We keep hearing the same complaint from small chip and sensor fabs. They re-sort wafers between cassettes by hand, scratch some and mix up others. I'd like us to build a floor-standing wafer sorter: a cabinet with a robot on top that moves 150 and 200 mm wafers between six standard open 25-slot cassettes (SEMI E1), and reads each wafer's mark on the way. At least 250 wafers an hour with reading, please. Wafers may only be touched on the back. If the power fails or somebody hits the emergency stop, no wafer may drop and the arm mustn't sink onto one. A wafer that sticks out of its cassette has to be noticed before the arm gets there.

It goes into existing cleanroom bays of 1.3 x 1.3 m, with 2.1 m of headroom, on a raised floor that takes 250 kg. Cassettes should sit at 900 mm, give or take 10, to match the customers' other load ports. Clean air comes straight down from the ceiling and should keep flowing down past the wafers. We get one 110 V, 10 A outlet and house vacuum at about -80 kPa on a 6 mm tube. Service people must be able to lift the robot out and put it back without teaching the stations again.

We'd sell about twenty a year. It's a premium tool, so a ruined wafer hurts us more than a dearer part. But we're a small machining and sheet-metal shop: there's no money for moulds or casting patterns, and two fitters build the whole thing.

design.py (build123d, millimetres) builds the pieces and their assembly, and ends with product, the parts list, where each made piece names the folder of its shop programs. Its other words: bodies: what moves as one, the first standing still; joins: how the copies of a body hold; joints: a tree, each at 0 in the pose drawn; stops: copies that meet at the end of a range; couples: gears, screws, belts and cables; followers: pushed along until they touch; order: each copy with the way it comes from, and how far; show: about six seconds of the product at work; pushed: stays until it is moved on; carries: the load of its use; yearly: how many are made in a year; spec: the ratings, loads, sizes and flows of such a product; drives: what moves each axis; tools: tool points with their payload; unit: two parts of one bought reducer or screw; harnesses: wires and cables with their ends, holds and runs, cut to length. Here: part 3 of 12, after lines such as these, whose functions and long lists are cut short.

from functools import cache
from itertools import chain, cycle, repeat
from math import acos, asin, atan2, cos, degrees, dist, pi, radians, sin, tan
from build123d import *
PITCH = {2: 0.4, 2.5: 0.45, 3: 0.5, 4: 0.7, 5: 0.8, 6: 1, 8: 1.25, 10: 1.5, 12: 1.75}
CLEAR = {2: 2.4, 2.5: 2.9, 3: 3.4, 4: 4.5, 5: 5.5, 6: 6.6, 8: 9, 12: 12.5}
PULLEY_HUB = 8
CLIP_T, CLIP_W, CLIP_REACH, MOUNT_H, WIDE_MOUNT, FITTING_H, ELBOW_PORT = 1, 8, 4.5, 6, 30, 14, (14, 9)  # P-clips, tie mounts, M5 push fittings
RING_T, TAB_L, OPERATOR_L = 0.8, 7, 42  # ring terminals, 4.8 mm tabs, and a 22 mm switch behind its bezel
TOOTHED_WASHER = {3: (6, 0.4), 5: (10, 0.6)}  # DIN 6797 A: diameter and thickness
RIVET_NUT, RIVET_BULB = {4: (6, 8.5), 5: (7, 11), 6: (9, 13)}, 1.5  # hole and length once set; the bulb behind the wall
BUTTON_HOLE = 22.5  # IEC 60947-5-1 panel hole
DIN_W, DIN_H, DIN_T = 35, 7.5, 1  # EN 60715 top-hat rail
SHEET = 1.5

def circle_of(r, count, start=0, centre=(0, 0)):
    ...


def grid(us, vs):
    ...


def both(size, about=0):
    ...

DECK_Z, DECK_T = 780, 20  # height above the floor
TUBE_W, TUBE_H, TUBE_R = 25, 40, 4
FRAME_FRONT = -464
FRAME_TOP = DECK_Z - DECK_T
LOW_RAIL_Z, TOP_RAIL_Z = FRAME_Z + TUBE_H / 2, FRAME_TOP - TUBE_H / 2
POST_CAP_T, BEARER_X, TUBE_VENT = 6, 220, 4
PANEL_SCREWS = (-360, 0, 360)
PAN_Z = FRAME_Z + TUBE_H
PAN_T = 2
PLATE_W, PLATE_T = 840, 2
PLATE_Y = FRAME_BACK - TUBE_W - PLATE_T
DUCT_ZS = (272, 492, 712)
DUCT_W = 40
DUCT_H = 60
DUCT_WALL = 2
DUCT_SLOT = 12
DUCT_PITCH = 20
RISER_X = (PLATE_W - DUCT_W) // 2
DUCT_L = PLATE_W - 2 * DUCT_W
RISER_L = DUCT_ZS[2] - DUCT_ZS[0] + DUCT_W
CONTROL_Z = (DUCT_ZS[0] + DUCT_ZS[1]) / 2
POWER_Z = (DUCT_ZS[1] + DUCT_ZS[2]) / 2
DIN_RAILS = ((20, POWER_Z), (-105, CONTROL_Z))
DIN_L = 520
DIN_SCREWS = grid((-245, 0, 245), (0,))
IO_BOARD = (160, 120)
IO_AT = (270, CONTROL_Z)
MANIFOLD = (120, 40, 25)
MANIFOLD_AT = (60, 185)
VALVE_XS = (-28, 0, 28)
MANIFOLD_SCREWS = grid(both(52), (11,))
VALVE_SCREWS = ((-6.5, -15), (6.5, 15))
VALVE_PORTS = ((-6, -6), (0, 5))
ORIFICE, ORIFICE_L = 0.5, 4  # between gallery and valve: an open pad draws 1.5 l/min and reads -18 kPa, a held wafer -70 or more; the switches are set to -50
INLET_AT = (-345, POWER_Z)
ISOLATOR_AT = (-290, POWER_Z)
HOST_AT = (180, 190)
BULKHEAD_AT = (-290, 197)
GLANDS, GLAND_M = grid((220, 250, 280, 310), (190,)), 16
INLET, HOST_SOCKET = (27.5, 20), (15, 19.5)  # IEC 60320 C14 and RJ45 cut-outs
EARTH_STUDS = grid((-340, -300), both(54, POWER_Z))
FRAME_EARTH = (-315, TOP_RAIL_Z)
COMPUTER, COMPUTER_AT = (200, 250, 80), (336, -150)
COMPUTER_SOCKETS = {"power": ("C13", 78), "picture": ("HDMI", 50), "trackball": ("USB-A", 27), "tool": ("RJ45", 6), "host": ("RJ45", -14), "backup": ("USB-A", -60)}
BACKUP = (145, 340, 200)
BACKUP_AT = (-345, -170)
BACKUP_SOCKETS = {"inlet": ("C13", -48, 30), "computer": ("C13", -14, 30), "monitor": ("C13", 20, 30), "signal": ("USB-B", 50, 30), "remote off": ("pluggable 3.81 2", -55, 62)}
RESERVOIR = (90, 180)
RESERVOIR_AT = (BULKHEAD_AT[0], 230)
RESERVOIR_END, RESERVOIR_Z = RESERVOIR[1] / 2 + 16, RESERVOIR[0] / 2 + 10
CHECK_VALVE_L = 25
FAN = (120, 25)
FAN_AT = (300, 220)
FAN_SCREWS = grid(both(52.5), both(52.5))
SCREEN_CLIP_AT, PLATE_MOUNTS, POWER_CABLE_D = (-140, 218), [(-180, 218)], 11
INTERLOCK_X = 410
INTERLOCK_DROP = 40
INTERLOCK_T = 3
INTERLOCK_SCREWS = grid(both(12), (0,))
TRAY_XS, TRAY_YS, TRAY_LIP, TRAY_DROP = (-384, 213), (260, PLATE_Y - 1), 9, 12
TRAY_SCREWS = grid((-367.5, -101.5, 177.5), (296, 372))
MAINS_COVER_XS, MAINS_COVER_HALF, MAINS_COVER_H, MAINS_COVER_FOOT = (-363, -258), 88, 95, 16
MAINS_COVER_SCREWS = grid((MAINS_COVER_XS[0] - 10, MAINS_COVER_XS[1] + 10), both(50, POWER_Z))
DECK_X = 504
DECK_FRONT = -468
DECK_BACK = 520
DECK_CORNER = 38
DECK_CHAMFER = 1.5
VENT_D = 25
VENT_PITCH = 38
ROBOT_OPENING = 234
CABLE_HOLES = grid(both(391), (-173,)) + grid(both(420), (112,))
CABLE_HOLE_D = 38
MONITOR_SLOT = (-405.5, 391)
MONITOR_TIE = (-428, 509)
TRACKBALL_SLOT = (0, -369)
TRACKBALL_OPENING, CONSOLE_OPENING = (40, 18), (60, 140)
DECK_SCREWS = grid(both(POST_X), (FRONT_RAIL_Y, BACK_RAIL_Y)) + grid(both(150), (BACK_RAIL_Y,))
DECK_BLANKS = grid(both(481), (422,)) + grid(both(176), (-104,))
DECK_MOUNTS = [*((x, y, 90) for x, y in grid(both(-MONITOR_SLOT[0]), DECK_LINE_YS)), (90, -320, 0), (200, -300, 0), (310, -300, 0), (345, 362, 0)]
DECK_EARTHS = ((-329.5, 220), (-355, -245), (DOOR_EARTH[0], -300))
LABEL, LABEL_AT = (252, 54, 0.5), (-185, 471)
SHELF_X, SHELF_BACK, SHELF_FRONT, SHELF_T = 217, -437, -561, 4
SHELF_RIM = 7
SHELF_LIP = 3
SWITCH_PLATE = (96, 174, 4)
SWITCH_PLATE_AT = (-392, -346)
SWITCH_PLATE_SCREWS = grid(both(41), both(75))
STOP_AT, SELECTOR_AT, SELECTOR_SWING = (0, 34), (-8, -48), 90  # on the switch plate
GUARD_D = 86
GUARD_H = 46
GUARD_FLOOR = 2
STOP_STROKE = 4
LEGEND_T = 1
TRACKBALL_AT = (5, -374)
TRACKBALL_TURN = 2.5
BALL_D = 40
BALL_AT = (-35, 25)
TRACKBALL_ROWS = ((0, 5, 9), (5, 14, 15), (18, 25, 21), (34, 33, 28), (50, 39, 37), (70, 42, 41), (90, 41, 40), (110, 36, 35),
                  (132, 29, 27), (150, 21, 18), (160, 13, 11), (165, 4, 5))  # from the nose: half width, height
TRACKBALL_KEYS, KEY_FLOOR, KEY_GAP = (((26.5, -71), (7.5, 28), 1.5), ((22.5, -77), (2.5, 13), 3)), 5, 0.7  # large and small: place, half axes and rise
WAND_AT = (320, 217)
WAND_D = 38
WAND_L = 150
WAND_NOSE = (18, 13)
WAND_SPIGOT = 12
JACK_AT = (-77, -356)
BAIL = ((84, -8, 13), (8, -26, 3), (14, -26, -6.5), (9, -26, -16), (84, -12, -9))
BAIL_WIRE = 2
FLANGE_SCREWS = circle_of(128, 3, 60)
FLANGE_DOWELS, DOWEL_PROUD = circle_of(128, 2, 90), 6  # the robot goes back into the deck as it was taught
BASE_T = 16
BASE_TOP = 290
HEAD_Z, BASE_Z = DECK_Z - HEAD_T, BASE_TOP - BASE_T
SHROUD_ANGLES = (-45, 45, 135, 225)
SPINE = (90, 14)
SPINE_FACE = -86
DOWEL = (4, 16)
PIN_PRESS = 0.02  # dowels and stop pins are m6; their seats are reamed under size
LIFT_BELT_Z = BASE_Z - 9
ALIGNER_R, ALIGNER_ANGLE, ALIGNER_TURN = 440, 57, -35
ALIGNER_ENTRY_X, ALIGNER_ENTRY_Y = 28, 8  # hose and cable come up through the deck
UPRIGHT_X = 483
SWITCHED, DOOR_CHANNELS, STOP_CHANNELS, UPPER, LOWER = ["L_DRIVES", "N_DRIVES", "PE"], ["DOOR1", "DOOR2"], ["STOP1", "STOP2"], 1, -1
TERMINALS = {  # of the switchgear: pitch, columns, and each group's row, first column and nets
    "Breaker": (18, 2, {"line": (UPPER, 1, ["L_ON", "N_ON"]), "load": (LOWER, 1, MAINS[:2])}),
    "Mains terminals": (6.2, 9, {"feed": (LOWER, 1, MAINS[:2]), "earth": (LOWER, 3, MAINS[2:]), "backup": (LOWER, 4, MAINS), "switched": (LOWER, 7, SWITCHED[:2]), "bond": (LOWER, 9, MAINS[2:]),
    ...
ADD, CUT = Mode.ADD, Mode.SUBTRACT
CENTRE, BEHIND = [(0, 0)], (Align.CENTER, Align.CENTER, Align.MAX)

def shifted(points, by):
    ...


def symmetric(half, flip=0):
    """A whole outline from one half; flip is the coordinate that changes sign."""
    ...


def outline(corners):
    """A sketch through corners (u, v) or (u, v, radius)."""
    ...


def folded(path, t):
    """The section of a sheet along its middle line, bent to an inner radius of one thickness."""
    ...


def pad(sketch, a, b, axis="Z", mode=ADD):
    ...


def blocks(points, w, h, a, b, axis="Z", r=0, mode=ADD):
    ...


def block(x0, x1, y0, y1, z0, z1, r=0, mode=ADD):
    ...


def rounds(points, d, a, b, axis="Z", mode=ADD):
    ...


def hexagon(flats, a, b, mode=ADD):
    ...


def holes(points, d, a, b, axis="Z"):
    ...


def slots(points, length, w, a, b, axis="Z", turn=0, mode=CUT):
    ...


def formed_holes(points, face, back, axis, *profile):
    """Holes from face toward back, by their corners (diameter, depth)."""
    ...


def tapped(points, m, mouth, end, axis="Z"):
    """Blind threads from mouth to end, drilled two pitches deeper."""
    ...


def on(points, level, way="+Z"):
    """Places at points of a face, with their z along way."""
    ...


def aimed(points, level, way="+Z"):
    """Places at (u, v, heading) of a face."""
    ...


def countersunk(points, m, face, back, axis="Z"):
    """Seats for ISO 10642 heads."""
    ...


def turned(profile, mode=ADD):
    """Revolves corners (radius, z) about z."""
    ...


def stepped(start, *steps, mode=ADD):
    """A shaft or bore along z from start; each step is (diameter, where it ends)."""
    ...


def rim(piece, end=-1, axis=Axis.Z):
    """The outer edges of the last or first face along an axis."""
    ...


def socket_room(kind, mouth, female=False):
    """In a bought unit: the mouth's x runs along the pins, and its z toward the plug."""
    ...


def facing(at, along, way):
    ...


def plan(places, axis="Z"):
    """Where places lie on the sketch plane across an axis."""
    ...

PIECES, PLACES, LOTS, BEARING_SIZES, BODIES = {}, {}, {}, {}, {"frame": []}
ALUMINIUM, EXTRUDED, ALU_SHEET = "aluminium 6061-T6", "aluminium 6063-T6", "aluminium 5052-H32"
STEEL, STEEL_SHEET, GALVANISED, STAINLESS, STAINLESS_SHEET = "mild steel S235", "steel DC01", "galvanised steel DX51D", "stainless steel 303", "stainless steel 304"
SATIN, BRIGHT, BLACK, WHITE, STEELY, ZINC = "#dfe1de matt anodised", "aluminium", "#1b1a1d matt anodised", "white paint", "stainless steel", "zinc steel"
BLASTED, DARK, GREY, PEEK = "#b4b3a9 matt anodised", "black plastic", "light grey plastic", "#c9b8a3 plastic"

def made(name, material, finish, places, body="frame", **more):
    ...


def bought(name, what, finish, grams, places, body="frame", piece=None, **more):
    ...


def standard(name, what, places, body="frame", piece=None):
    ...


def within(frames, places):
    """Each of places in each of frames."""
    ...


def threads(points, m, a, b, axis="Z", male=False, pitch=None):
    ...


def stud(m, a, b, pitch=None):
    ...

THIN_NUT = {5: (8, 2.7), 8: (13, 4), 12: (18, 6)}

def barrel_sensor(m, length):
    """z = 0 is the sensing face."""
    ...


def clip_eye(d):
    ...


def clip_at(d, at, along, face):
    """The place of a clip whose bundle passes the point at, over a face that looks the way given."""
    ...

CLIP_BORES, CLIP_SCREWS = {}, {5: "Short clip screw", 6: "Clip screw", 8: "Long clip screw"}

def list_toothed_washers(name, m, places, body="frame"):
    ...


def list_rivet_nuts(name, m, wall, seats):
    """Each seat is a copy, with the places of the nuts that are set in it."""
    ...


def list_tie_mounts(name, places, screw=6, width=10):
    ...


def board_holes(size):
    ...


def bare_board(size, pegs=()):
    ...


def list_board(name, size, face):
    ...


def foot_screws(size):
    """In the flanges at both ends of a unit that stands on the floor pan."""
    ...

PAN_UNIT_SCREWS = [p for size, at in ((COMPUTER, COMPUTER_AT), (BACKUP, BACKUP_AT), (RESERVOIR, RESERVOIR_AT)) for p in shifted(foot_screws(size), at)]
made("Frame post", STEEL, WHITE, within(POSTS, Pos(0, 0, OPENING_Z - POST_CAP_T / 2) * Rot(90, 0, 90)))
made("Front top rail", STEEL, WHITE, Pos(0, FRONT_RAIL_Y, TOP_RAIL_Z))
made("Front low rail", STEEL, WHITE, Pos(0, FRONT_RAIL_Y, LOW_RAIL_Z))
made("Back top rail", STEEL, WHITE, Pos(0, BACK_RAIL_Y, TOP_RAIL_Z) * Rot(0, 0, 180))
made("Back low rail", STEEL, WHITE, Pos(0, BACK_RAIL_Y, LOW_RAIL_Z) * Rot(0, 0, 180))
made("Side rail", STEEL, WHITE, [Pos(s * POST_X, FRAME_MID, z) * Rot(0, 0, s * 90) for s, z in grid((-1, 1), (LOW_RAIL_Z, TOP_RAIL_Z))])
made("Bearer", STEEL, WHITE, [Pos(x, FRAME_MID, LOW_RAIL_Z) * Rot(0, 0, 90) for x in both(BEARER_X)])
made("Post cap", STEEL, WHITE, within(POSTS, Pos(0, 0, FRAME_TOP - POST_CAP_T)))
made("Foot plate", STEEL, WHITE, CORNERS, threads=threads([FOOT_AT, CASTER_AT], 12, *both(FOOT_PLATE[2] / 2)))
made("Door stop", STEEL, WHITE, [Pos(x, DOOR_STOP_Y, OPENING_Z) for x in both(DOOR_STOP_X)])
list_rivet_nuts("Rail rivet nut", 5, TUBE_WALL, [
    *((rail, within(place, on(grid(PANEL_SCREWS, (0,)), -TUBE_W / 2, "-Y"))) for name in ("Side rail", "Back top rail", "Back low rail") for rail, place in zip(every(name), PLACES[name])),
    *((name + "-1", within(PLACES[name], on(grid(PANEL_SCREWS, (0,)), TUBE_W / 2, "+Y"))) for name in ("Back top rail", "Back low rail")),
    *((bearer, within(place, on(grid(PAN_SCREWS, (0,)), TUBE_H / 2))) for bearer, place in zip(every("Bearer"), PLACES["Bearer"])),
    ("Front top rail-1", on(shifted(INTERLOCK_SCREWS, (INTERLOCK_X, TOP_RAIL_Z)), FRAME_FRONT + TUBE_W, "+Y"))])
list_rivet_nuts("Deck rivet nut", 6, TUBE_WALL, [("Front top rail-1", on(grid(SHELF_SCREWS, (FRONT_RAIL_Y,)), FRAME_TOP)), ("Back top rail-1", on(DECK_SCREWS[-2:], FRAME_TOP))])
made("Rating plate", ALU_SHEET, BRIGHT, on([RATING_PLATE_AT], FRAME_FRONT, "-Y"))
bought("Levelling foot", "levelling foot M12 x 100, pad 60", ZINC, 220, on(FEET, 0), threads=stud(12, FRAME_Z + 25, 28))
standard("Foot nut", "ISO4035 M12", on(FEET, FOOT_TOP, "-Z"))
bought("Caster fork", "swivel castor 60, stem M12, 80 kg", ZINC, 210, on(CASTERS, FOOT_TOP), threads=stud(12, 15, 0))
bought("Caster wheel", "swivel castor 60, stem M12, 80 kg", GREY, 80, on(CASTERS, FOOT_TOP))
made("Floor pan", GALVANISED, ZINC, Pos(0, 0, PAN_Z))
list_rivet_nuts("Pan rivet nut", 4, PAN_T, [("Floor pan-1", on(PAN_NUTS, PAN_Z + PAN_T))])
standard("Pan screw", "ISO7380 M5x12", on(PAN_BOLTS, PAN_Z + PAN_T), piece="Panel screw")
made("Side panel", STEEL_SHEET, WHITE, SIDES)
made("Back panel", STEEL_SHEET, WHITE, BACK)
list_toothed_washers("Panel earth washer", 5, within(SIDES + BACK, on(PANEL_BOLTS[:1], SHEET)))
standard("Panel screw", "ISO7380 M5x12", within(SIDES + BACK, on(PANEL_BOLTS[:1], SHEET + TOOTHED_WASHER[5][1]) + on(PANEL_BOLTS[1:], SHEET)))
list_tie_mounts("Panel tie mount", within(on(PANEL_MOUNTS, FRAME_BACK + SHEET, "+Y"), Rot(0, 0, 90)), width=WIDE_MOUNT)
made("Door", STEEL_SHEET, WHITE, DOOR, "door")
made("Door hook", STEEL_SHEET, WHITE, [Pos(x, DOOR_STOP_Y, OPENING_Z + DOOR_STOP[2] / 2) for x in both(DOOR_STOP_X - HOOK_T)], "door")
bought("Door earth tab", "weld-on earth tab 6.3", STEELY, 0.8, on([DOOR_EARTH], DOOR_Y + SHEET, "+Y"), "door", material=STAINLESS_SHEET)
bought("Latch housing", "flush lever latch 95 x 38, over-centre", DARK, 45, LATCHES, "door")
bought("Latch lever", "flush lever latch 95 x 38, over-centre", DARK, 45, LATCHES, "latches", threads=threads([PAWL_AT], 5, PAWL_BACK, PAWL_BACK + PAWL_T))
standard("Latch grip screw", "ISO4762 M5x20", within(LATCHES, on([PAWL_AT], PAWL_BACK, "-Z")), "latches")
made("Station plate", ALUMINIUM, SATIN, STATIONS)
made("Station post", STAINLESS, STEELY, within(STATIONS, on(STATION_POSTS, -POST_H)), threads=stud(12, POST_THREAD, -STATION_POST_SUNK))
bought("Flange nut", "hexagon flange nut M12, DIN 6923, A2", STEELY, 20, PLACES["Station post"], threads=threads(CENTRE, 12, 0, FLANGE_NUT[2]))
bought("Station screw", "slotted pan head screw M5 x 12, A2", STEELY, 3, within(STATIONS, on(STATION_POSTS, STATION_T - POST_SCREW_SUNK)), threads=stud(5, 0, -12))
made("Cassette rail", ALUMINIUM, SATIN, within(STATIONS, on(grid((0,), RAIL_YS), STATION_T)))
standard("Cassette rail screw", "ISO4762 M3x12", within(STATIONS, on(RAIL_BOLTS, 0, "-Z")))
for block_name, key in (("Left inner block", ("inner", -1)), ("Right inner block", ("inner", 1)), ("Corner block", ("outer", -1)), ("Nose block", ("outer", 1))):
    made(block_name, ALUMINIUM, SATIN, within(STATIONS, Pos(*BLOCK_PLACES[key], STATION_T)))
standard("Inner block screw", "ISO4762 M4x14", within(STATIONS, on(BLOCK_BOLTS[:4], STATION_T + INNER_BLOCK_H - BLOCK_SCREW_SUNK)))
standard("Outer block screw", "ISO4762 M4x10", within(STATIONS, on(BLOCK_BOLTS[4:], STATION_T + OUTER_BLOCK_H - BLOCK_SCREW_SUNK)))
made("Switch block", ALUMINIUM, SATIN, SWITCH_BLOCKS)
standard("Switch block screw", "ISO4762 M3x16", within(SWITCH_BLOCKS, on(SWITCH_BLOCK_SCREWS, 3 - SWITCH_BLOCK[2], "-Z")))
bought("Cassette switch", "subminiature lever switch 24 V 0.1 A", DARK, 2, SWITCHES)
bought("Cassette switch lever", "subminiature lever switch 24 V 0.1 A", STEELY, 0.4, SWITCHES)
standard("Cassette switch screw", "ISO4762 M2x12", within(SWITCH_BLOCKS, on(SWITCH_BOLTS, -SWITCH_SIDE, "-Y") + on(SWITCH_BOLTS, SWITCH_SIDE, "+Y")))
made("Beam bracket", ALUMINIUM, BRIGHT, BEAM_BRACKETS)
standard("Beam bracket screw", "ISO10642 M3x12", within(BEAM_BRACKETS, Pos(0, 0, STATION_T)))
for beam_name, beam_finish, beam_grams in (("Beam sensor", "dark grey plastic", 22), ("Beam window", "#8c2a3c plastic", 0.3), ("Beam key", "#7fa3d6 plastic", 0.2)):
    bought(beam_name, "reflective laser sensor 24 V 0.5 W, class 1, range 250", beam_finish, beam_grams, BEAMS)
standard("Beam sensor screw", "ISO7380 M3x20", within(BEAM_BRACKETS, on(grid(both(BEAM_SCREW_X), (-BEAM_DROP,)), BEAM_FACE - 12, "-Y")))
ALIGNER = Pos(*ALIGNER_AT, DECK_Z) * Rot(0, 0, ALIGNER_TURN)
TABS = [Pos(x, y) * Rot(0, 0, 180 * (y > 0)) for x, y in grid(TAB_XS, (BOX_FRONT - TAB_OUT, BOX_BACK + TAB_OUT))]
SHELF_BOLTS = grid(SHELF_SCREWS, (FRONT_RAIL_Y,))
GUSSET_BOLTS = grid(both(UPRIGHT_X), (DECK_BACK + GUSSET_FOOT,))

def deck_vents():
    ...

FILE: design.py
def make_deck():
    t = DECK_T
    with BuildPart() as piece:
        pad(outline(symmetric([(DECK_X, DECK_FRONT, DECK_CORNER), (DECK_X, DECK_BACK)])), -t, 0)
        chamfer(rim(piece), DECK_CHAMFER)
        holes(CENTRE, ROBOT_OPENING, -t, 0)
        holes(CABLE_HOLES, CABLE_HOLE_D, -t, 0)
        slots([MONITOR_SLOT], VENT_PITCH + VENT_D, VENT_D, -t, 0)
        slots(plan([ALIGNER * Pos(0, ALIGNER_ENTRY_Y)]), 2 * ALIGNER_ENTRY_X + VENT_D, VENT_D, -t, 0, turn=ALIGNER_TURN)
        slots([TRACKBALL_SLOT], *TRACKBALL_OPENING, -t, 0)
        blocks([SWITCH_PLATE_AT], *CONSOLE_OPENING, -t, 0, r=12, mode=CUT)
        countersunk(DECK_SCREWS, 6, 0, -t)
        holes(SHELF_BOLTS, CLEAR[6], -t, 0)
        holes(plan(PLACES["Station post"]), 12, -t, 0)  # four of them take eye bolts while the deck is lifted
        holes(GUSSET_BOLTS, 8, -t, 0)
        holes(FLANGE_SCREWS, 6, -t, 0)
        holes(FLANGE_DOWELS, DOWEL[0] - PIN_PRESS, -t, 0)
        holes(plan(within(ALIGNER, TABS)), 6, -t, 0)
        tapped(shifted(SWITCH_PLATE_SCREWS, SWITCH_PLATE_AT), 4, 0, -11)
        tapped([*DECK_BLANKS, MONITOR_TIE], 3, 0, -9)
        tapped([at[:2] for at in DECK_MOUNTS] + TRAY_SCREWS, 3, -t, 8 - t)
        tapped(DECK_EARTHS, 5, -t, 11 - t)
        tapped(grid(both(UPRIGHT_X), (-t / 2,)), 8, DECK_BACK, DECK_BACK - 22, "Y")
        holes(deck_vents(), VENT_D, -t, 0)
    return piece.part


def make_deck_label():
    with BuildPart() as piece:
        blocks(CENTRE, *LABEL[:2], 0, LABEL[2])
    return piece.part


def make_shelf():
    depth, top = SHELF_FRONT - SHELF_BACK, SHELF_T + SHELF_LIP
    with BuildPart() as piece:
        pad(outline(symmetric([(SHELF_X, depth, 16), (SHELF_X, 0)])), 0, top)
        pad(outline(symmetric([(SHELF_X - SHELF_RIM, depth + SHELF_RIM, 16 - SHELF_RIM), (SHELF_X - SHELF_RIM, 0)])), SHELF_T, top, mode=CUT)
        countersunk(shifted(SHELF_BOLTS, (0, -SHELF_BACK)), 6, SHELF_T, 0)
    return piece.part


def make_switch_plate():
    with BuildPart() as piece:
        blocks(CENTRE, *SWITCH_PLATE[:2], 0, SWITCH_PLATE[2], r=2)
        holes([STOP_AT, SELECTOR_AT], BUTTON_HOLE, 0, SWITCH_PLATE[2])
        holes(SWITCH_PLATE_SCREWS, CLEAR[4], 0, SWITCH_PLATE[2])
    return piece.part


def make_stop_guard():
    r, h = GUARD_D / 2, GUARD_H
    with BuildPart() as piece:
        turned([(BUTTON_HOLE / 2, 0), (r - 1, 0, 2), (r, h, 1.2), (r - 3, h, 1.2), (r - 4, GUARD_FLOOR, 3), (BUTTON_HOLE / 2, GUARD_FLOOR)])
        rounds(circle_of(r - 1.5, 12, 15), 4, 3, 20)  # grip ribs
    return piece.part


OPERATOR_TABS, THIRD_POLE = grid(both(4.5), (0, 6)), grid(both(4.5), (-6,))


def panel_operator(contacts):
    """A one-piece 22 mm switch body with its bezel and tabs."""
    with BuildPart() as piece:
        stepped(-OPERATOR_L, (20, -16), (22, 0), (29, 9))
        chamfer(rim(piece), 1.5)
        stepped(-12, (16.1, -4), (12.1, 9), mode=CUT)
        blocks(contacts, 4.8, 0.8, -OPERATOR_L - TAB_L, -OPERATOR_L)
    return piece.part


def make_stop_switch():
    return panel_operator(OPERATOR_TABS + THIRD_POLE)


def make_stop_button():
    with BuildPart() as piece:
        turned([(0, STOP_STROKE - 12), (8, STOP_STROKE - 12), (8, -4), (6, -4), (6, 14), (13, 14), (13, 27), (20, 30), (20, 41, 3), (10, 43, 20), (0, 43)])
    return piece.part


def make_selector_switch():
    return panel_operator(OPERATOR_TABS[:3])


def turning_knob(d):
    with BuildPart() as piece:
        stepped(-11.95, (16, -4.05), (12, 9.2), (d, 14))
        pad(outline([(-d / 2 - 1, 13), (d / 2 + 1, 13), (d / 2, 25, 3), (-d / 2, 25, 3)]), -4, 4, "Y")
    return piece.part


def make_selector_knob():
    return turning_knob(24)


def make_selector_legend():
    with BuildPart() as piece:
        rounds(CENTRE, 29, 0, LEGEND_T)
        block(0, 34, -14.5, 14.5, 0, LEGEND_T)
        holes(CENTRE, BUTTON_HOLE, 0, LEGEND_T)
    return piece.part


def make_selector_card():
    with BuildPart() as piece:
        block(16, 33.5, -14, 14, LEGEND_T, LEGEND_T + 1.5)
    return piece.part


def make_button_nut():
    with BuildPart() as piece:
        hexagon(27, 0, 6)
        holes(CENTRE, 22, 0, 6)
    return piece.part


@cache
def trackball_shell():
    with BuildPart() as shell:
        for along, half, height in TRACKBALL_ROWS:
            with BuildSketch(Plane.XZ.offset(along)):
                with BuildLine():
                    Spline(*symmetric([(half, 0), (0.86 * half, 0.45 * height), (0.45 * half, 0.88 * height), (0, height)]))
                    Line((-half, 0), (half, 0))
                make_face()
        loft()
    return shell.part


def key_outline(places, size, gap=0):
    with BuildSketch() as keys, Locations(*places):
        Ellipse(size[0] + gap, size[1] + gap)
    return keys.sketch


def make_trackball():
    shell, (at, size, _) = trackball_shell(), TRACKBALL_KEYS[0]
    with BuildPart() as piece:
        add(shell)
        pad(key_outline(symmetric([at]), size, KEY_GAP), KEY_FLOOR, 2 * BALL_D, mode=CUT)
        with Locations((0, *BALL_AT)):
            Sphere(BALL_D / 2 + 0.05, rotation=(0, 0, 90), mode=CUT)
    return piece.part


def trackball_keys(side):
    shell = trackball_shell()
    with BuildPart() as piece:
        for (x, y), size, rise in TRACKBALL_KEYS:
            pad(key_outline([(side * x, y)], size), KEY_FLOOR, 2 * BALL_D)
            add(shell.moved(Pos(0, 0, rise)), mode=Mode.INTERSECT)
    return piece.part


def make_trackball_left_keys():
    return trackball_keys(-1)


def make_trackball_right_keys():
    return trackball_keys(1)


def make_trackball_ball():
    with BuildPart() as piece:
        Sphere(BALL_D / 2)
    return piece.part


def make_vacuum_wand():
    """A cordless hand wand, lying on its side."""
    r, bail = WAND_D / 2, make_wand_bail()
    with BuildPart() as piece:
        revolve(outline([(WAND_NOSE[0], 0), WAND_NOSE, (52, r, 60), (WAND_L, r, 8), (WAND_L, 0)]), Axis.X)
        holes(CENTRE, WAND_SPIGOT, 0, WAND_NOSE[0] + WAND_SPIGOT, "X")
        rounds([(46, -3)], 8, 0, r + 0.5)  # release button
        add(bail, mode=CUT)
    return piece.part


def make_wand_nose():
    with BuildPart() as piece:
        revolve(outline([(0, 0), (0, 4), (6, 10, 8), WAND_NOSE, (WAND_NOSE[0], 0)]), Axis.X)
        rounds(CENTRE, WAND_SPIGOT, WAND_NOSE[0], WAND_NOSE[0] + WAND_SPIGOT, "X")
        holes(CENTRE, 3, 0, 8, "X")
    return piece.part


def make_wand_bail():
    with BuildPart() as piece:
        with BuildLine() as path:
            FilletPolyline(*BAIL, radius=BAIL_WIRE)
        with BuildSketch(Plane(BAIL[0], z_dir=Vector(BAIL[1]) - Vector(BAIL[0]))):
            Circle(BAIL_WIRE / 2)
        sweep(path=path.wire())
    return piece.part


def make_earth_jack():
    with BuildPart() as piece:
        blocks(CENTRE, 15, 12, -28, 0, "X", 4)
        rounds(CENTRE, 8, -52, -28, "X")
        holes(CENTRE, 4, -18, 0, "X")
    return piece.part


CONSOLE = Pos(*SWITCH_PLATE_AT, DECK_Z + SWITCH_PLATE[2])
STOP, LEGEND = CONSOLE * Pos(*STOP_AT, GUARD_FLOOR), CONSOLE * Pos(*SELECTOR_AT)
SELECTOR = LEGEND * Pos(0, 0, LEGEND_T)
TRACKBALL = Pos(*TRACKBALL_AT, DECK_Z + SHELF_T) * Rot(0, 0, TRACKBALL_TURN)
OPERATOR_THREAD, OPERATOR_NUT = stud(22, 0, -16, 1), threads(CENTRE, 22, 0, 6, pitch=1)
POINTER = "USB trackball 165 x 86, 5 V 0.5 W"
START_SWITCH = "selector switch 22 mm, off, on and start, with spring return from start, 24 V 2 A"

made("Deck", ALUMINIUM, BLACK, Pos(0, 0, DECK_Z), threads=threads(plan(PLACES["Station post"]), 12, 0, -DECK_T) + threads(plan(within(ALIGNER, TABS)), 6, 0, -DECK_T))
standard("Deck screw", "ISO10642 M6x35", on(DECK_SCREWS, DECK_Z))
standard("Deck blanking screw", "ISO7380 M3x6", on(DECK_BLANKS, DECK_Z))
list_tie_mounts("Deck tie mount", aimed(DECK_MOUNTS, FRAME_TOP, "-Z"), 8, WIDE_MOUNT)
list_tie_mounts("Monitor tie mount", aimed([(*MONITOR_TIE, 90)], DECK_Z), 8)
list_toothed_washers("Deck earth washer", 5, on(DECK_EARTHS, FRAME_TOP, "-Z"))
standard("Deck earth screw", "ISO4017 M5x10", on(DECK_EARTHS, FRAME_TOP - TOOTHED_WASHER[5][1] - RING_T, "-Z"))
made("Deck label", "PET", "white plastic", Pos(*LABEL_AT, DECK_Z))
made("Shelf", ALUMINIUM, BLACK, Pos(0, SHELF_BACK, DECK_Z))
standard("Shelf screw", "ISO10642 M6x35", on(SHELF_BOLTS, DECK_Z + SHELF_T))
made("Switch plate", ALU_SHEET, BLACK, Pos(*SWITCH_PLATE_AT, DECK_Z))
standard("Switch plate screw", "ISO7380 M4x12", within(CONSOLE, on(SWITCH_PLATE_SCREWS, 0)))
bought("Stop guard", "guard ring 86 for a 22 mm emergency-off button", "#f0c808 plastic", 45, CONSOLE * Pos(*STOP_AT))
bought("Stop switch", "emergency-off switch 22 mm, latching, 3 NC, 24 V 2 A", "#d8b010 plastic", 25, STOP, threads=OPERATOR_THREAD)
bought("Stop button", "emergency-off switch 22 mm, latching, 3 NC, 24 V 2 A", "#dc2832 plastic", 15, STOP, "stop button")
bought("Selector legend", "legend holder for a 22 mm switch", DARK, 1, LEGEND)
bought("Selector card", "legend holder for a 22 mm switch", "#dcd8c8 plastic", 1, LEGEND)
bought("Selector switch", START_SWITCH, "chrome", 30, SELECTOR, threads=OPERATOR_THREAD)
bought("Selector knob", START_SWITCH, "#0f4a3c plastic", 6, SELECTOR * Rot(0, 0, -SELECTOR_SWING / 2), "selector")
bought("Button nut", "panel nut M22 x 1", DARK, 3, within(CONSOLE, on([STOP_AT, SELECTOR_AT], -SWITCH_PLATE[2], "-Z")), threads=OPERATOR_NUT)
bought("Trackball", POINTER, "#74767c plastic", 100, TRACKBALL)
bought("Trackball left keys", POINTER, "#5e5e62 plastic", 5, TRACKBALL)
bought("Trackball right keys", POINTER, "#5e5e62 plastic", 5, TRACKBALL)
bought("Trackball ball", POINTER, "#8e1028 plastic", 35, TRACKBALL * Pos(0, *BALL_AT))
for wand_name, wand_finish, wand_grams in (("Vacuum wand", "#a8a498 plastic", 150), ("Wand nose", "#858b98 plastic", 6), ("Wand bail", STEELY, 4)):
    bought(wand_name, "cordless vacuum wand", wand_finish, wand_grams, Pos(*WAND_AT, DECK_Z + WAND_D / 2))
bought("Earth jack", "wrist strap socket 4 mm on a lead", "dark grey plastic", 8, Pos(*JACK_AT, DECK_Z + 6) * Rot(0, 0, -15))


# ================================================================ electrics and vacuum: on the plate x is across, y the height and z toward the door
PLATE = on(CENTRE, PLATE_Y, "-Y")[0]
DUCTS, RISERS = on(grid((0,), DUCT_ZS), 0), aimed([(side * RISER_X, DUCT_ZS[1], side * 90) for side in (-1, 1)], 0)
DUCT_SCREWS, RISER_SCREWS = grid((-300, 0, 300), (0,)), grid((-160, -60, 60, 160), (0,))
DIN_BOLTS, PLATE_BOLTS = [p for at in DIN_RAILS for p in shifted(DIN_SCREWS, at)], grid(PANEL_SCREWS, (LOW_RAIL_Z, TOP_RAIL_Z))
PLATE_NUTS = DIN_BOLTS + shifted(MANIFOLD_SCREWS, MANIFOLD_AT)
DUCT_BOLTS, RISER_MOUNTS = plan(within(DUCTS, on(DUCT_SCREWS, 0))), grid(both(RISER_X), [DUCT_ZS[1] + z for z, _ in RISER_SCREWS])
GALLERY_AT, OUTLET_Z, VALVE_LEAD, CLAMP_W, BULKHEAD_L = (VALVE_PORTS[0][1], 7), 18, (0, 11, 30), 9, 20
ORIFICES = shifted(grid(VALVE_XS, (0,)), VALVE_PORTS[0])
INLET_L, COUPLER_L, INLET_TABS = 24, 30, grid((-8, 8, 0), (0,))
SCREEN_CLIP = clip_at(POWER_CABLE_D, (*SCREEN_CLIP_AT, clip_eye(POWER_CABLE_D)[1]), "+Y", "+Z")

SWITCHGEAR = {  # what it is, finish, grams, width, height, depth, rail, places along x
    "Breaker": ("circuit breaker 2-pole C10, 110 V, 5 kA", GREY, 220, 36, 85, 70, POWER_Z, (-200,)),
    "Contactor": ("contactor 2-pole 9 A with mirror contact, coil 24 V 3 W", GREY, 480, 45, 78, 86, POWER_Z, (-50,)),
    "Safety relay": ("safety relay, two channels, two instant and three 0.5 s off-delayed safety contacts of 6 A, monitored start on the falling edge, 24 V 4 W", "yellow plastic", 320, 45, 99, 114, POWER_Z, (204,)),
    "Control supply": ("power supply 110 V to 24 V 120 W", BRIGHT, 600, 40, 125, 113, POWER_Z, (140,)),
    "Drive supply": ("power supply 110 V to 48 V 480 W", BRIGHT, 1500, 86, 125, 128, POWER_Z, (40,)),
    "Mains terminals": ("terminal strip 9-way 2.5 mm2 with earth terminals", GREY, 110, 60, 56, 45, POWER_Z, (-120,)),
    "Servo drive": ("servo drive 48 V 5 A with quick-stop input, safe torque off and braking resistor", "dark grey paint", 350, 35, 130, 90, CONTROL_Z, (-340, -280, -220)),
    "Motion controller": ("motion controller, 4 axes, 24 V 10 W", "dark grey paint", 450, 120, 100, 75, CONTROL_Z, (-130,)),
    "Network switch": ("Ethernet switch 4-port, 24 V 3 W", "dark grey paint", 200, 30, 110, 70, CONTROL_Z, (-40,)),
    "Control terminals": ("terminal strip 30-way 1.5 mm2, with fuse terminals of 2 A for the 24 V branches", GREY, 230, 158, 56, 45, CONTROL_Z, (64.6,)),
}
GEAR_SOCKETS = {  # on the fronts: kind, x and height
    "Servo drive": {"in": ("RJ45", 0, 36), "out": ("RJ45", 0, 16), "encoder": ("D-sub 9", 0, -28)},
    "Motion controller": {"axes": ("RJ45", -35, 20), "network": ("RJ45", 35, 20)},
    "Network switch": {f"port {k + 1}": ("RJ45", 0, 27 - 18 * k) for k in range(4)},
}
END_CLAMPS = [(x, entry[6]) for name, entry in SWITCHGEAR.items() if name.endswith(("supply", "terminals")) for x in both((entry[3] + CLAMP_W) / 2, entry[7][0])]


def make_electrics_plate():
    t = PLATE_T
    with BuildPart() as piece:
        block(*both(PLATE_W / 2), LOW_RAIL_Z - 12, TOP_RAIL_Z + 12, -t, 0, r=3)
        blocks(grid(both(BEARER_X), (LOW_RAIL_Z,)), TUBE_W + 12, TUBE_H + 8, -t, 0, r=3, mode=CUT)
        blocks(shifted([FRAME_EARTH], (10, 8)), 44, 32, -t, 0, r=3, mode=CUT)
        holes(PLATE_BOLTS + EARTH_STUDS, CLEAR[5], -t, 0)
        holes(PLATE_NUTS, RIVET_NUT[4][0], -t, 0)
        holes(DUCT_BOLTS + MAINS_COVER_SCREWS, 4, -t, 0)  # tapped, as are the next: these hold only ducts, cover, ties and the board
        holes(shifted(board_holes(IO_BOARD), IO_AT) + PLATE_MOUNTS + RISER_MOUNTS + plan([SCREEN_CLIP]), 3, -t, 0)
        holes([ISOLATOR_AT], BUTTON_HOLE, -t, 0)
        holes([BULKHEAD_AT], CLEAR[12], -t, 0)
        holes(GLANDS, GLAND_M + 0.5, -t, 0)
        blocks([INLET_AT], *INLET, -t, 0, mode=CUT)
        blocks([HOST_AT], *HOST_SOCKET, -t, 0, mode=CUT)
    return piece.part


def make_drip_tray():
    """Catches what falls or runs through the deck's holes; its corners lie beyond the mains gear."""
    t = SHEET
    with BuildPart() as piece:
        for (a, b), (start, stop), axis in ((TRAY_XS, TRAY_YS, "Y"), (TRAY_YS, TRAY_XS, "X")):
            pad(folded([(a + t / 2, TRAY_LIP), (a + t / 2, t / 2), (b - t / 2, t / 2), (b - t / 2, TRAY_LIP)], t), start + 2.5 * t, stop - 2.5 * t, axis)
        holes(TRAY_SCREWS, CLEAR[3], 0, t)
    return piece.part


def make_mains_cover():
    """From duct to duct over inlet and isolator, whose tabs stay live with the door off."""
    t, (left, right), foot = SHEET, MAINS_COVER_XS, MAINS_COVER_FOOT
    top, (low, high) = MAINS_COVER_H - t / 2, both(MAINS_COVER_HALF, POWER_Z)
    with BuildPart() as piece:
        pad(folded([(left - foot, t / 2), (left, t / 2), (left, top), (right, top), (right, t / 2), (right + foot, t / 2)], t), low + 2 * t, high - 2 * t, "Y")
        pad(folded([(low, DUCT_H + 3), (low, top), (high, top), (high, DUCT_H + 3)], t), left + 2 * t, right - 2 * t, "X")
        holes(MAINS_COVER_SCREWS, CLEAR[4], 0, t)
    return piece.part


def make_mounting_rail():
    w, h, t = DIN_W / 2, DIN_H, DIN_T
    with BuildPart() as piece:
        pad(outline(symmetric([(13.5, 0), (13.5, h - t), (w, h - t), (w, h), (13.5 - t, h), (13.5 - t, t)])), *both(DIN_L / 2), "X")
        holes(DIN_SCREWS, CLEAR[4], 0, t)
    return piece.part


def rail_unit(width, *corners):
    """A body whose foot snaps over the rail."""
    w, under = DIN_W / 2, DIN_H - DIN_T
    pad(outline(symmetric([(w, DIN_H), (w, under), (w - 0.6, under), (w + 0.5, 3), (corners[0][0], 3), *corners])), *both(width / 2), "X")


def terminal_at(name, row, column):
    pitch, columns, _ = TERMINALS[name]
    height, depth = SWITCHGEAR[name][4:6]
    return (column - (columns + 1) / 2) * pitch, row * height / 2, min(depth - 20, 45)


def gear_socket(name, port):
    kind, x, y = GEAR_SOCKETS[name][port]
    return kind, facing((x, y, SWITCHGEAR[name][5]), "+Y", "+Z")


def make_switchgear(name):
    """A unit with a row of screw terminals in a step above and below."""
    width, height, depth = SWITCHGEAR[name][3:6]
    pitch, columns, _ = TERMINALS[name]
    entries, entry = [terminal_at(name, UPPER, k + 1)[::2] for k in range(columns)], min(pitch - 1, 5)
    edge, step = height / 2, entries[0][1] + 8
    with BuildPart() as piece:
        rail_unit(width, (edge, step), (edge - 12, step), (edge - 12, depth))
        for row in (UPPER, LOWER):
            blocks(entries, entry, entry, row * edge, row * (edge - 9), "Y", mode=CUT)
            holes([(x, row * (edge - 6)) for x, _ in entries], entry, step - 4, step)
        for port in GEAR_SOCKETS.get(name, ()):
            socket_room(*gear_socket(name, port), female=port == "encoder")
        if name == "Breaker":
            pad(outline([(-6, depth), (8, depth + 9), (12, depth + 7), (6, depth)]), *both(width / 2 - 3), "X")  # toggle
        if name.endswith("supply"):
            blocks(grid((0,), range(step + 10, depth - 8, 8)), width - 12, 3, *both(edge), "Y", mode=CUT)  # chimneys
    return piece.part


def make_end_clamp():
    with BuildPart() as piece:
        rail_unit(CLAMP_W, (24, 20), (16, 34))
    return piece.part


def duct(length, screws, joints=()):
    """Slotted on both sides; a riser's fingers are broken out where another duct joins, and beside its tie mounts."""
    w, h, t = DUCT_W / 2, DUCT_H, DUCT_WALL
    with BuildPart() as piece:
        pad(outline(symmetric([(w, 0), (w, h - 7), (w - 2.4, h - 5), (w - 2.4, h - 3), (w - 1.5, h - 3), (w - 1.5, h), (w - 4, h), (w - 4, h - 6), (w - t, h - 8), (w - t, t)])), *both(length / 2), "X")
        blocks(grid(range(DUCT_PITCH - length // 2, length // 2, DUCT_PITCH), (0,)), DUCT_SLOT, DUCT_W, 6, h, mode=CUT)
        if joints:
            blocks(grid(joints, (w,)), DUCT_W - 2 * t, w, t, h, mode=CUT)
            blocks(screws, 2 * DUCT_PITCH, DUCT_W, 6, h, mode=CUT)
        holes(screws, CLEAR[4], 0, t)
    return piece.part


def duct_lid(length):
    w, h = DUCT_W / 2, DUCT_H
    with BuildPart() as piece:
        pad(outline(symmetric([(w, h + 1.5), (w, h - 5), (w - 1, h - 5), (w - 2.2, h - 3), (w - 1.5, h - 3), (w - 1.5, h)])), *both(length / 2 - 0.5), "X")
    return piece.part


def make_wire_duct():
    return duct(DUCT_L, DUCT_SCREWS)


def make_riser_duct():
    return duct(RISER_L, RISER_SCREWS, [z - DUCT_ZS[1] for z in DUCT_ZS])


def snap_socket(size, depth):
    w, h = size[0] - 0.2, size[1] - 0.2
    blocks(CENTRE, w + 4, h + 4, 0, 3, r=2)
    blocks(CENTRE, w, h, -depth, 0)
    pad(outline(symmetric([(w / 2, -8), (w / 2 + 0.6, -PLATE_T)])), -4, 4, "Y")


def make_interface_board():
    return bare_board(IO_BOARD)


def make_mains_inlet():
    with BuildPart() as piece:
        snap_socket(INLET, INLET_L)
        socket_room("C13", Pos(0, 0, 3))
        blocks(INLET_TABS, 0.8, 4.8, -INLET_L - TAB_L, -INLET_L)
    return piece.part


COUPLER_MOUTH = facing((0, 0, -COUPLER_L), "+X", "-Z")


def make_host_socket():
    with BuildPart() as piece:
        snap_socket(HOST_SOCKET, COUPLER_L)
        for mouth in (Pos(0, 0, 3), COUPLER_MOUTH):
            socket_room("RJ45", mouth)
    return piece.part


def make_cable_gland(d):
    """With its seal drawn shut on a cable of diameter d."""
    with BuildPart() as piece:
        turned([(0, -9), (GLAND_M / 2, -9), (GLAND_M / 2, 20, 4), (0, 20)])
        for a, b in ((0, 4), (7, 15)):
            hexagon(19, a, b)
        stepped(-9, (11, 10), (d, 20), mode=CUT)
    return piece.part


def make_gland_nut():
    with BuildPart() as piece:
        hexagon(20, 0, 5)
        holes(CENTRE, GLAND_M, 0, 5)
    return piece.part


def make_isolator():
    return panel_operator(OPERATOR_TABS + THIRD_POLE)


def make_isolator_knob():
    return turning_knob(34)


def make_vacuum_bulkhead():
    with BuildPart() as piece:
        hexagon(17, 0, 5)
        stepped(-BULKHEAD_L, (12, 12))
        stepped(-BULKHEAD_L, (6, -8), (4, 0), (6, 12), mode=CUT)
    return piece.part


def make_manifold():
    """One gallery feeds three valves, each through an orifice; each outlet runs down to its hose and up to its switch."""
    length, width, height = MANIFOLD
    bore, gallery = 8 - PITCH[8], length / 2 + VALVE_XS[-1] - 3
    with BuildPart() as piece:
        blocks(CENTRE, length, width, 0, height)
        formed_holes([GALLERY_AT], -length / 2, 0, "X", (8, 0), (8, 11), (bore, 11), (bore, gallery), (0.2, gallery + 2))
        for port, level in zip(VALVE_PORTS, (GALLERY_AT[1], OUTLET_Z)):
            holes(shifted(grid(VALVE_XS, (0,)), port), 2.5, level, height)
        holes(ORIFICES, 3, height - ORIFICE_L - 2, height)
        holes(grid(VALVE_XS, (OUTLET_Z,)), 5 - PITCH[5], *both(width / 2), "Y")
        for side in (-1, 1):
            holes(grid(VALVE_XS, (OUTLET_Z,)), 5, side * width / 2, side * (width / 2 - 7), "Y")
        tapped([p for x in VALVE_XS for p in shifted(VALVE_SCREWS, (x, 0))], 3, height, height - 8)
        holes(MANIFOLD_SCREWS, CLEAR[4], 0, height)
    return piece.part


def make_orifice():
    with BuildPart() as piece:
        rounds(CENTRE, 3, -ORIFICE_L, 0)
        hexagon(1.5, -ORIFICE_L / 2, 0, CUT)
        holes(CENTRE, ORIFICE, -ORIFICE_L, 0)
    return piece.part


def make_vacuum_valve():
    """Open to the vacuum at rest, so that a wafer stays gripped without power; the coil vents the pad."""
    with BuildPart() as piece:
        blocks(CENTRE, 21, 38, 0, 14, r=2)
        blocks(CENTRE, 19, 22, 14, 48, r=2)
        holes(VALVE_SCREWS, 3.2, 0, 14)
        holes(VALVE_PORTS, 2.5, 0, 6)
        block(-8, 2, -8, 7, 6, 9, mode=CUT)
    return piece.part


def make_vacuum_switch():
    with BuildPart() as piece:
        stepped(-4, (5, 0), (13, 30))
        holes(CENTRE, 2, -4, 3)
    return piece.part


def make_vacuum_filter():
    with BuildPart() as piece:
        stepped(-8, (8, 0), (13, 55), (11, 66))
        stepped(-8, (4, 54), (6, 66), mode=CUT)
    return piece.part


def foot_flanges(size):
    blocks(CENTRE, size[0], size[1] + 36, 0, 2, r=3)
    holes(foot_screws(size), CLEAR[4], 0, 2)


def computer_socket(port):
    kind, x = COMPUTER_SOCKETS[port]
    return kind, facing((x, COMPUTER[1] / 2, 25), "+X", "+Y")


def backup_socket(port):
    kind, x, z = BACKUP_SOCKETS[port]
    return kind, facing((x, BACKUP[1] / 2, z), "+X", "+Y")


def make_computer():
    w, length, h = COMPUTER
    with BuildPart() as piece:
        foot_flanges(COMPUTER)
        blocks(CENTRE, w, length, 2, h)
        blocks(grid(range(-90, 91, 12), (0,)), 7, length, h - 14, h, mode=CUT)  # cooling fins
        for port in COMPUTER_SOCKETS:
            socket_room(*computer_socket(port))
    return piece.part


def make_backup_supply():
    with BuildPart() as piece:
        foot_flanges(BACKUP)
        blocks(CENTRE, *BACKUP[:2], 2, BACKUP[2], r=8)
        blocks(grid((0,), range(90, 171, 10)), 90, 4, BACKUP[1] / 2 - 3, BACKUP[1] / 2, "Y", mode=CUT)  # vents
        for port in BACKUP_SOCKETS:
            socket_room(*backup_socket(port), female=port in ("computer", "monitor"))
    return piece.part


def make_reservoir():
    d, length = RESERVOIR
    axis = [(0, RESERVOIR_Z)]
    with BuildPart() as piece:
        rounds(axis, d, *both(length / 2), "Y")
        fillet(piece.edges().filter_by(GeomType.CIRCLE), 15)
        foot_flanges(RESERVOIR)
        blocks(grid((0,), both(55)), 50, 12, 2, 25)
        rounds(axis, 12, *both(RESERVOIR_END), "Y")
        holes(axis, d - 4, *both(length / 2 - 12), "Y")
        holes(axis, 6, *both(RESERVOIR_END), "Y")
        holes(axis, 8, RESERVOIR_END - 10, RESERVOIR_END, "Y")
    return piece.part


def make_check_valve():
    """On the reservoir's house side: it shuts when the supply fails, and the wafers stay gripped."""
    with BuildPart() as piece:
        stepped(-8, (8, 0), (13, CHECK_VALVE_L - 11), (11, CHECK_VALVE_L))
        stepped(-8, (4, CHECK_VALVE_L - 12), (6, CHECK_VALVE_L), mode=CUT)
    return piece.part


def make_fan():
    """Draws the room's air down through the deck and out under the cabinet."""
    size, h = FAN
    with BuildPart() as piece:
        blocks(CENTRE, size, size, 0, h, r=6)
        holes(CENTRE, size - 4, 0, h)
        for r in range(24, 57, 8):  # finger guard
            turned([(r, h - 2), (r + 1.5, h - 2), (r + 1.5, h), (r, h)])
        for turn in (0, 90):
            slots(CENTRE, size - 1, 4, h - 2, h, turn=turn, mode=ADD)
        stepped(6, (30, 16), (8, h - 2), (40, h))
        holes(FAN_SCREWS, CLEAR[4], 0, h)
    return piece.part


def make_fan_impeller():
    with BuildPart() as piece:
        rounds(CENTRE, 40, 2, FAN[1] - 4)
        with PolarLocations(37, 7), Locations(Pos(0, 0, 11.5) * Rot(35, 0, 0)):
            Box(38, 26, 1.5)
        stepped(5.9, (30.1, 16.1), (8.1, FAN[1]), mode=CUT)
    return piece.part


def make_interlock_plate():
    with BuildPart() as piece:
        block(-20, 20, -INTERLOCK_DROP - 15, 10, -INTERLOCK_T, 0, r=4)
        holes(INTERLOCK_SCREWS, CLEAR[5], -INTERLOCK_T, 0)
        holes([(0, -INTERLOCK_DROP)], CLEAR[12], -INTERLOCK_T, 0)
    return piece.part


def make_door_switch():
    return barrel_sensor(12, 50)


INTERLOCK = on([(INTERLOCK_X, TOP_RAIL_Z)], FRAME_FRONT + TUBE_W, "-Y")[0]
DOOR_SWITCH = INTERLOCK * Pos(0, -INTERLOCK_DROP)
MANIFOLD_PLACE = PLATE * Pos(*MANIFOLD_AT)
VALVES = within(MANIFOLD_PLACE, on(grid(VALVE_XS, (0,)), MANIFOLD[2]))
ISOLATOR = on([ISOLATOR_AT], PLATE_Y + PLATE_T, "+Y")[0]

made("Electrics plate", GALVANISED, ZINC, PLATE)
list_rivet_nuts("Plate rivet nut", 4, PLATE_T, [("Electrics plate-1", within(PLATE, on(PLATE_NUTS, 0)))])
standard("Electrics plate screw", "ISO7380 M5x12", within(PLATE, on(PLATE_BOLTS, 0)), piece="Panel screw")
bought("Mounting rail", "top-hat rail 35 x 7.5, 520 long", ZINC, 180, within(PLATE, on(DIN_RAILS, 0)))
standard("Mounting rail screw", "ISO7380 M4x10", within(PLATE, on(DIN_BOLTS, DIN_T)), piece="Button screw M4x10")
for gear_name, (gear, gear_finish, gear_grams, *_, gear_z, gear_xs) in SWITCHGEAR.items():
    bought(gear_name, gear, gear_finish, gear_grams, within(PLATE, on(grid(gear_xs, (gear_z,)), 0)))
bought("End clamp", "end clamp for a 35 mm rail", GREY, 8, within(PLATE, on(END_CLAMPS, 0)), material="PA6")
for duct_name, duct_length, duct_places in (("Wire duct", DUCT_L, DUCTS), ("Riser duct", RISER_L, RISERS)):
    bought(duct_name, f"slotted wiring duct 40 x 60, {duct_length} long", GREY, round(0.35 * duct_length), within(PLATE, duct_places), material="PVC")
    bought(duct_name + " lid", f"duct cover 40, {duct_length} long", GREY, round(0.1 * duct_length), within(PLATE, duct_places), material="PVC")
standard("Wire duct screw", "ISO7380 M4x6", within(PLATE, on(DUCT_BOLTS, DUCT_WALL)))
made("Mains cover", GALVANISED, ZINC, PLATE)
standard("Mains cover screw", "ISO7380 M4x6", within(PLATE, on(MAINS_COVER_SCREWS, SHEET)), piece="Wire duct screw")
made("Drip tray", ALU_SHEET, BLACK, Pos(0, 0, FRAME_TOP - TRAY_DROP - SHEET))
bought("Tray spacer", "hexagon spacer M3 x 12, male and female", "brass", 2.2, on(TRAY_SCREWS, FRAME_TOP, "-Z"), threads=stud(3, 0, -5) + threads(CENTRE, 3, TRAY_DROP, 2))
standard("Tray screw", "ISO4762 M3x6", on(TRAY_SCREWS, FRAME_TOP - TRAY_DROP - SHEET, "-Z"), piece="Board screw")
standard("Earth stud", "ISO7380 M5x12", on(EARTH_STUDS, PLATE_Y + PLATE_T, "+Y"))
list_toothed_washers("Earth stud washer", 5, within(PLATE, on(EARTH_STUDS, 0)))
standard("Earth stud nut", "ISO4035 M5", within(PLATE, on(EARTH_STUDS, TOOTHED_WASHER[5][1])))
standard("Earth ring nut", "ISO4035 M5", within(PLATE, on(EARTH_STUDS, TOOTHED_WASHER[5][1] + THIN_NUT[5][1] + RING_T)))
list_toothed_washers("Frame earth washer", 5, on([FRAME_EARTH], PLATE_Y + PLATE_T, "-Y"))
standard("Frame earth screw", "ISO4017 M5x10", aimed([(*FRAME_EARTH, 90)], PLATE_Y + PLATE_T - TOOTHED_WASHER[5][1] - RING_T, "-Y"))
list_tie_mounts("Plate tie mount", within(PLATE, aimed([(*at, 90) for at in PLATE_MOUNTS], 0)))
CLIP_BORES["Screen clip"] = POWER_CABLE_D  # closes on the motor cable's bared screen, and earths it to the plate
bought("Screen clip", "tinned copper screen clip 11", ZINC, 4, PLATE * SCREEN_CLIP, material="copper")
standard("Screen clip screw", "ISO7380 M3x6", PLATE * SCREEN_CLIP * Pos(0, 0, 2 * CLIP_T), piece=CLIP_SCREWS[6])
list_tie_mounts("Riser tie mount", within(PLATE, aimed([(*at, 90) for at in RISER_MOUNTS], DUCT_WALL)), 8, WIDE_MOUNT)
for gland_name, gland_places in (("Cable gland", GLANDS[:3]), ("Wide gland", GLANDS[3:])):
    bought(gland_name, "cable gland M16 x 1.5, 5 to 10 mm", GREY, 6, on(gland_places, PLATE_Y + PLATE_T, "+Y"), material="PA6", threads=stud(GLAND_M, 0, -9, 1.5))
bought("Gland nut", "lock nut M16 x 1.5", GREY, 1.5, within(PLATE, on(GLANDS, 0)), material="PA6", threads=threads(CENTRE, GLAND_M, 0, 5, pitch=1.5))
list_board("Interface board", IO_BOARD, PLATE * Pos(*IO_AT))
bought("Mains inlet", "snap-in inlet C14, 110 V 10 A", DARK, 12, on([INLET_AT], PLATE_Y + PLATE_T, "+Y"))
bought("Host socket", "snap-in RJ45 coupler", DARK, 8, on([HOST_AT], PLATE_Y + PLATE_T, "+Y"))
bought("Isolator", "rotary isolator switch 22 mm, 2-pole with auxiliary contact, 110 V 16 A", "yellow plastic", 40, ISOLATOR, threads=OPERATOR_THREAD)
bought("Isolator knob", "rotary isolator switch 22 mm, 2-pole with auxiliary contact, 110 V 16 A", "red plastic", 10, ISOLATOR, "isolator")
bought("Isolator nut", "panel nut M22 x 1", DARK, 3, PLATE * Pos(*ISOLATOR_AT), threads=OPERATOR_NUT)
bought("Vacuum bulkhead", "bulkhead push fitting for 6 mm tube, M12", STEELY, 20, on([BULKHEAD_AT], PLATE_Y + PLATE_T, "+Y"), threads=stud(12, 0, -20))
standard("Bulkhead nut", "ISO4035 M12", PLATE * Pos(*BULKHEAD_AT))
made("Manifold", ALUMINIUM, SATIN, MANIFOLD_PLACE)
standard("Manifold screw", "ISO4762 M4x35", within(MANIFOLD_PLACE, on(MANIFOLD_SCREWS, MANIFOLD[2])), piece="Cap screw M4x35")
bought("Orifice", f"screw-in orifice M3 x {ORIFICE_L}, bore {ORIFICE}, with thread sealant", STEELY, 0.2, within(MANIFOLD_PLACE, on(ORIFICES, MANIFOLD[2] - 0.5)), threads=stud(3, 0, -ORIFICE_L))
bought("Vacuum valve", "3/2 solenoid valve for vacuum, normally open, 24 V 2 W", DARK, 60, VALVES)
standard("Valve screw", "ISO4762 M3x20", within(VALVES, on(VALVE_SCREWS, 14)))
bought("Vacuum switch", "vacuum sensor M5, 0 to -101 kPa, 24 V 0.4 W", GREY, 10, within(MANIFOLD_PLACE, on(grid(VALVE_XS, (OUTLET_Z,)), MANIFOLD[1] / 2, "+Y")), threads=stud(5, 0, -4))
bought("Manifold fitting", "elbow push fitting M5 for 3 mm tube", STEELY, 5, within(MANIFOLD_PLACE, aimed([(x, OUTLET_Z, 90) for x in VALVE_XS], -MANIFOLD[1] / 2, "-Y")), threads=stud(5, 0, -4))
bought("Vacuum filter", "in-line vacuum filter, M8 to 6 mm tube", GREY, 12, within(MANIFOLD_PLACE, on([GALLERY_AT], -MANIFOLD[0] / 2, "-X")), threads=stud(8, 0, -8))
bought("Computer", "fanless industrial computer 110 V 65 W", "dark grey paint", 3500, Pos(*COMPUTER_AT, PAN_Z + PAN_T))
bought("Backup supply", "uninterruptible power supply 110 V 750 VA, with normally closed remote power-off loop", "black paint", 11000, Pos(*BACKUP_AT, PAN_Z + PAN_T))
bought("Reservoir", "vacuum reservoir 1 litre, M8 port and 6 mm push fitting", STEELY, 900, Pos(*RESERVOIR_AT, PAN_Z + PAN_T), threads=threads([(0, RESERVOIR_Z)], 8, RESERVOIR_END, RESERVOIR_END - 10, "Y"))
bought("Check valve", "vacuum check valve, M8 to 6 mm tube", STEELY, 10, within(PLACES["Reservoir"], on([(0, RESERVOIR_Z)], RESERVOIR_END, "+Y")), threads=stud(8, 0, -8))
standard("Pan unit screw", "ISO7380 M4x10", on(PAN_UNIT_SCREWS, PAN_Z + PAN_T + 2), piece="Button screw M4x10")
bought("Fan", "fan 120 x 25 with guard, 24 V 4 W", DARK, 130, Pos(*FAN_AT, PAN_Z + PAN_T))
bought("Fan impeller", "fan 120 x 25 with guard, 24 V 4 W", DARK, 35, Pos(*FAN_AT, PAN_Z + PAN_T))
standard("Fan screw", "ISO4762 M4x35", on(shifted(FAN_SCREWS, FAN_AT), PAN_Z + PAN_T + FAN[1]), piece="Cap screw M4x35")
made("Interlock plate", GALVANISED, ZINC, INTERLOCK)

standard("Interlock screw", "ISO7380 M5x16", within(INTERLOCK, on(INTERLOCK_SCREWS, -INTERLOCK_T, "-Z")))
bought("Door switch", "inductive safety switch M12 x 1, two channels, 24 V 0.5 W", STEELY, 25, within(DOOR_SWITCH, on(CENTRE, TUBE_W, "-Z")), threads=stud(12, 0, 47, 1))
standard("Door switch nut", "ISO4035 M12x1", within(DOOR_SWITCH, on(CENTRE, 0) + on(CENTRE, -INTERLOCK_T, "-Z")))


# ================================================================ robot: base and lift
SHROUD_TURNS = [Rot(0, 0, angle) for angle in SHROUD_ANGLES]
SHROUD_SCREW_Z = BASE_Z + BASE_T / 2
TIE_L = HEAD_Z - BASE_TOP
LIFT_PULLEY_Z = LIFT_BELT_Z - PULLEY_HUB
SCREW_END = LIFT_PULLEY_Z - 11 - BASE_TOP  # the ball screw's threaded end, from its shoulder
SPINE_BACK = SPINE_FACE - SPINE[1]
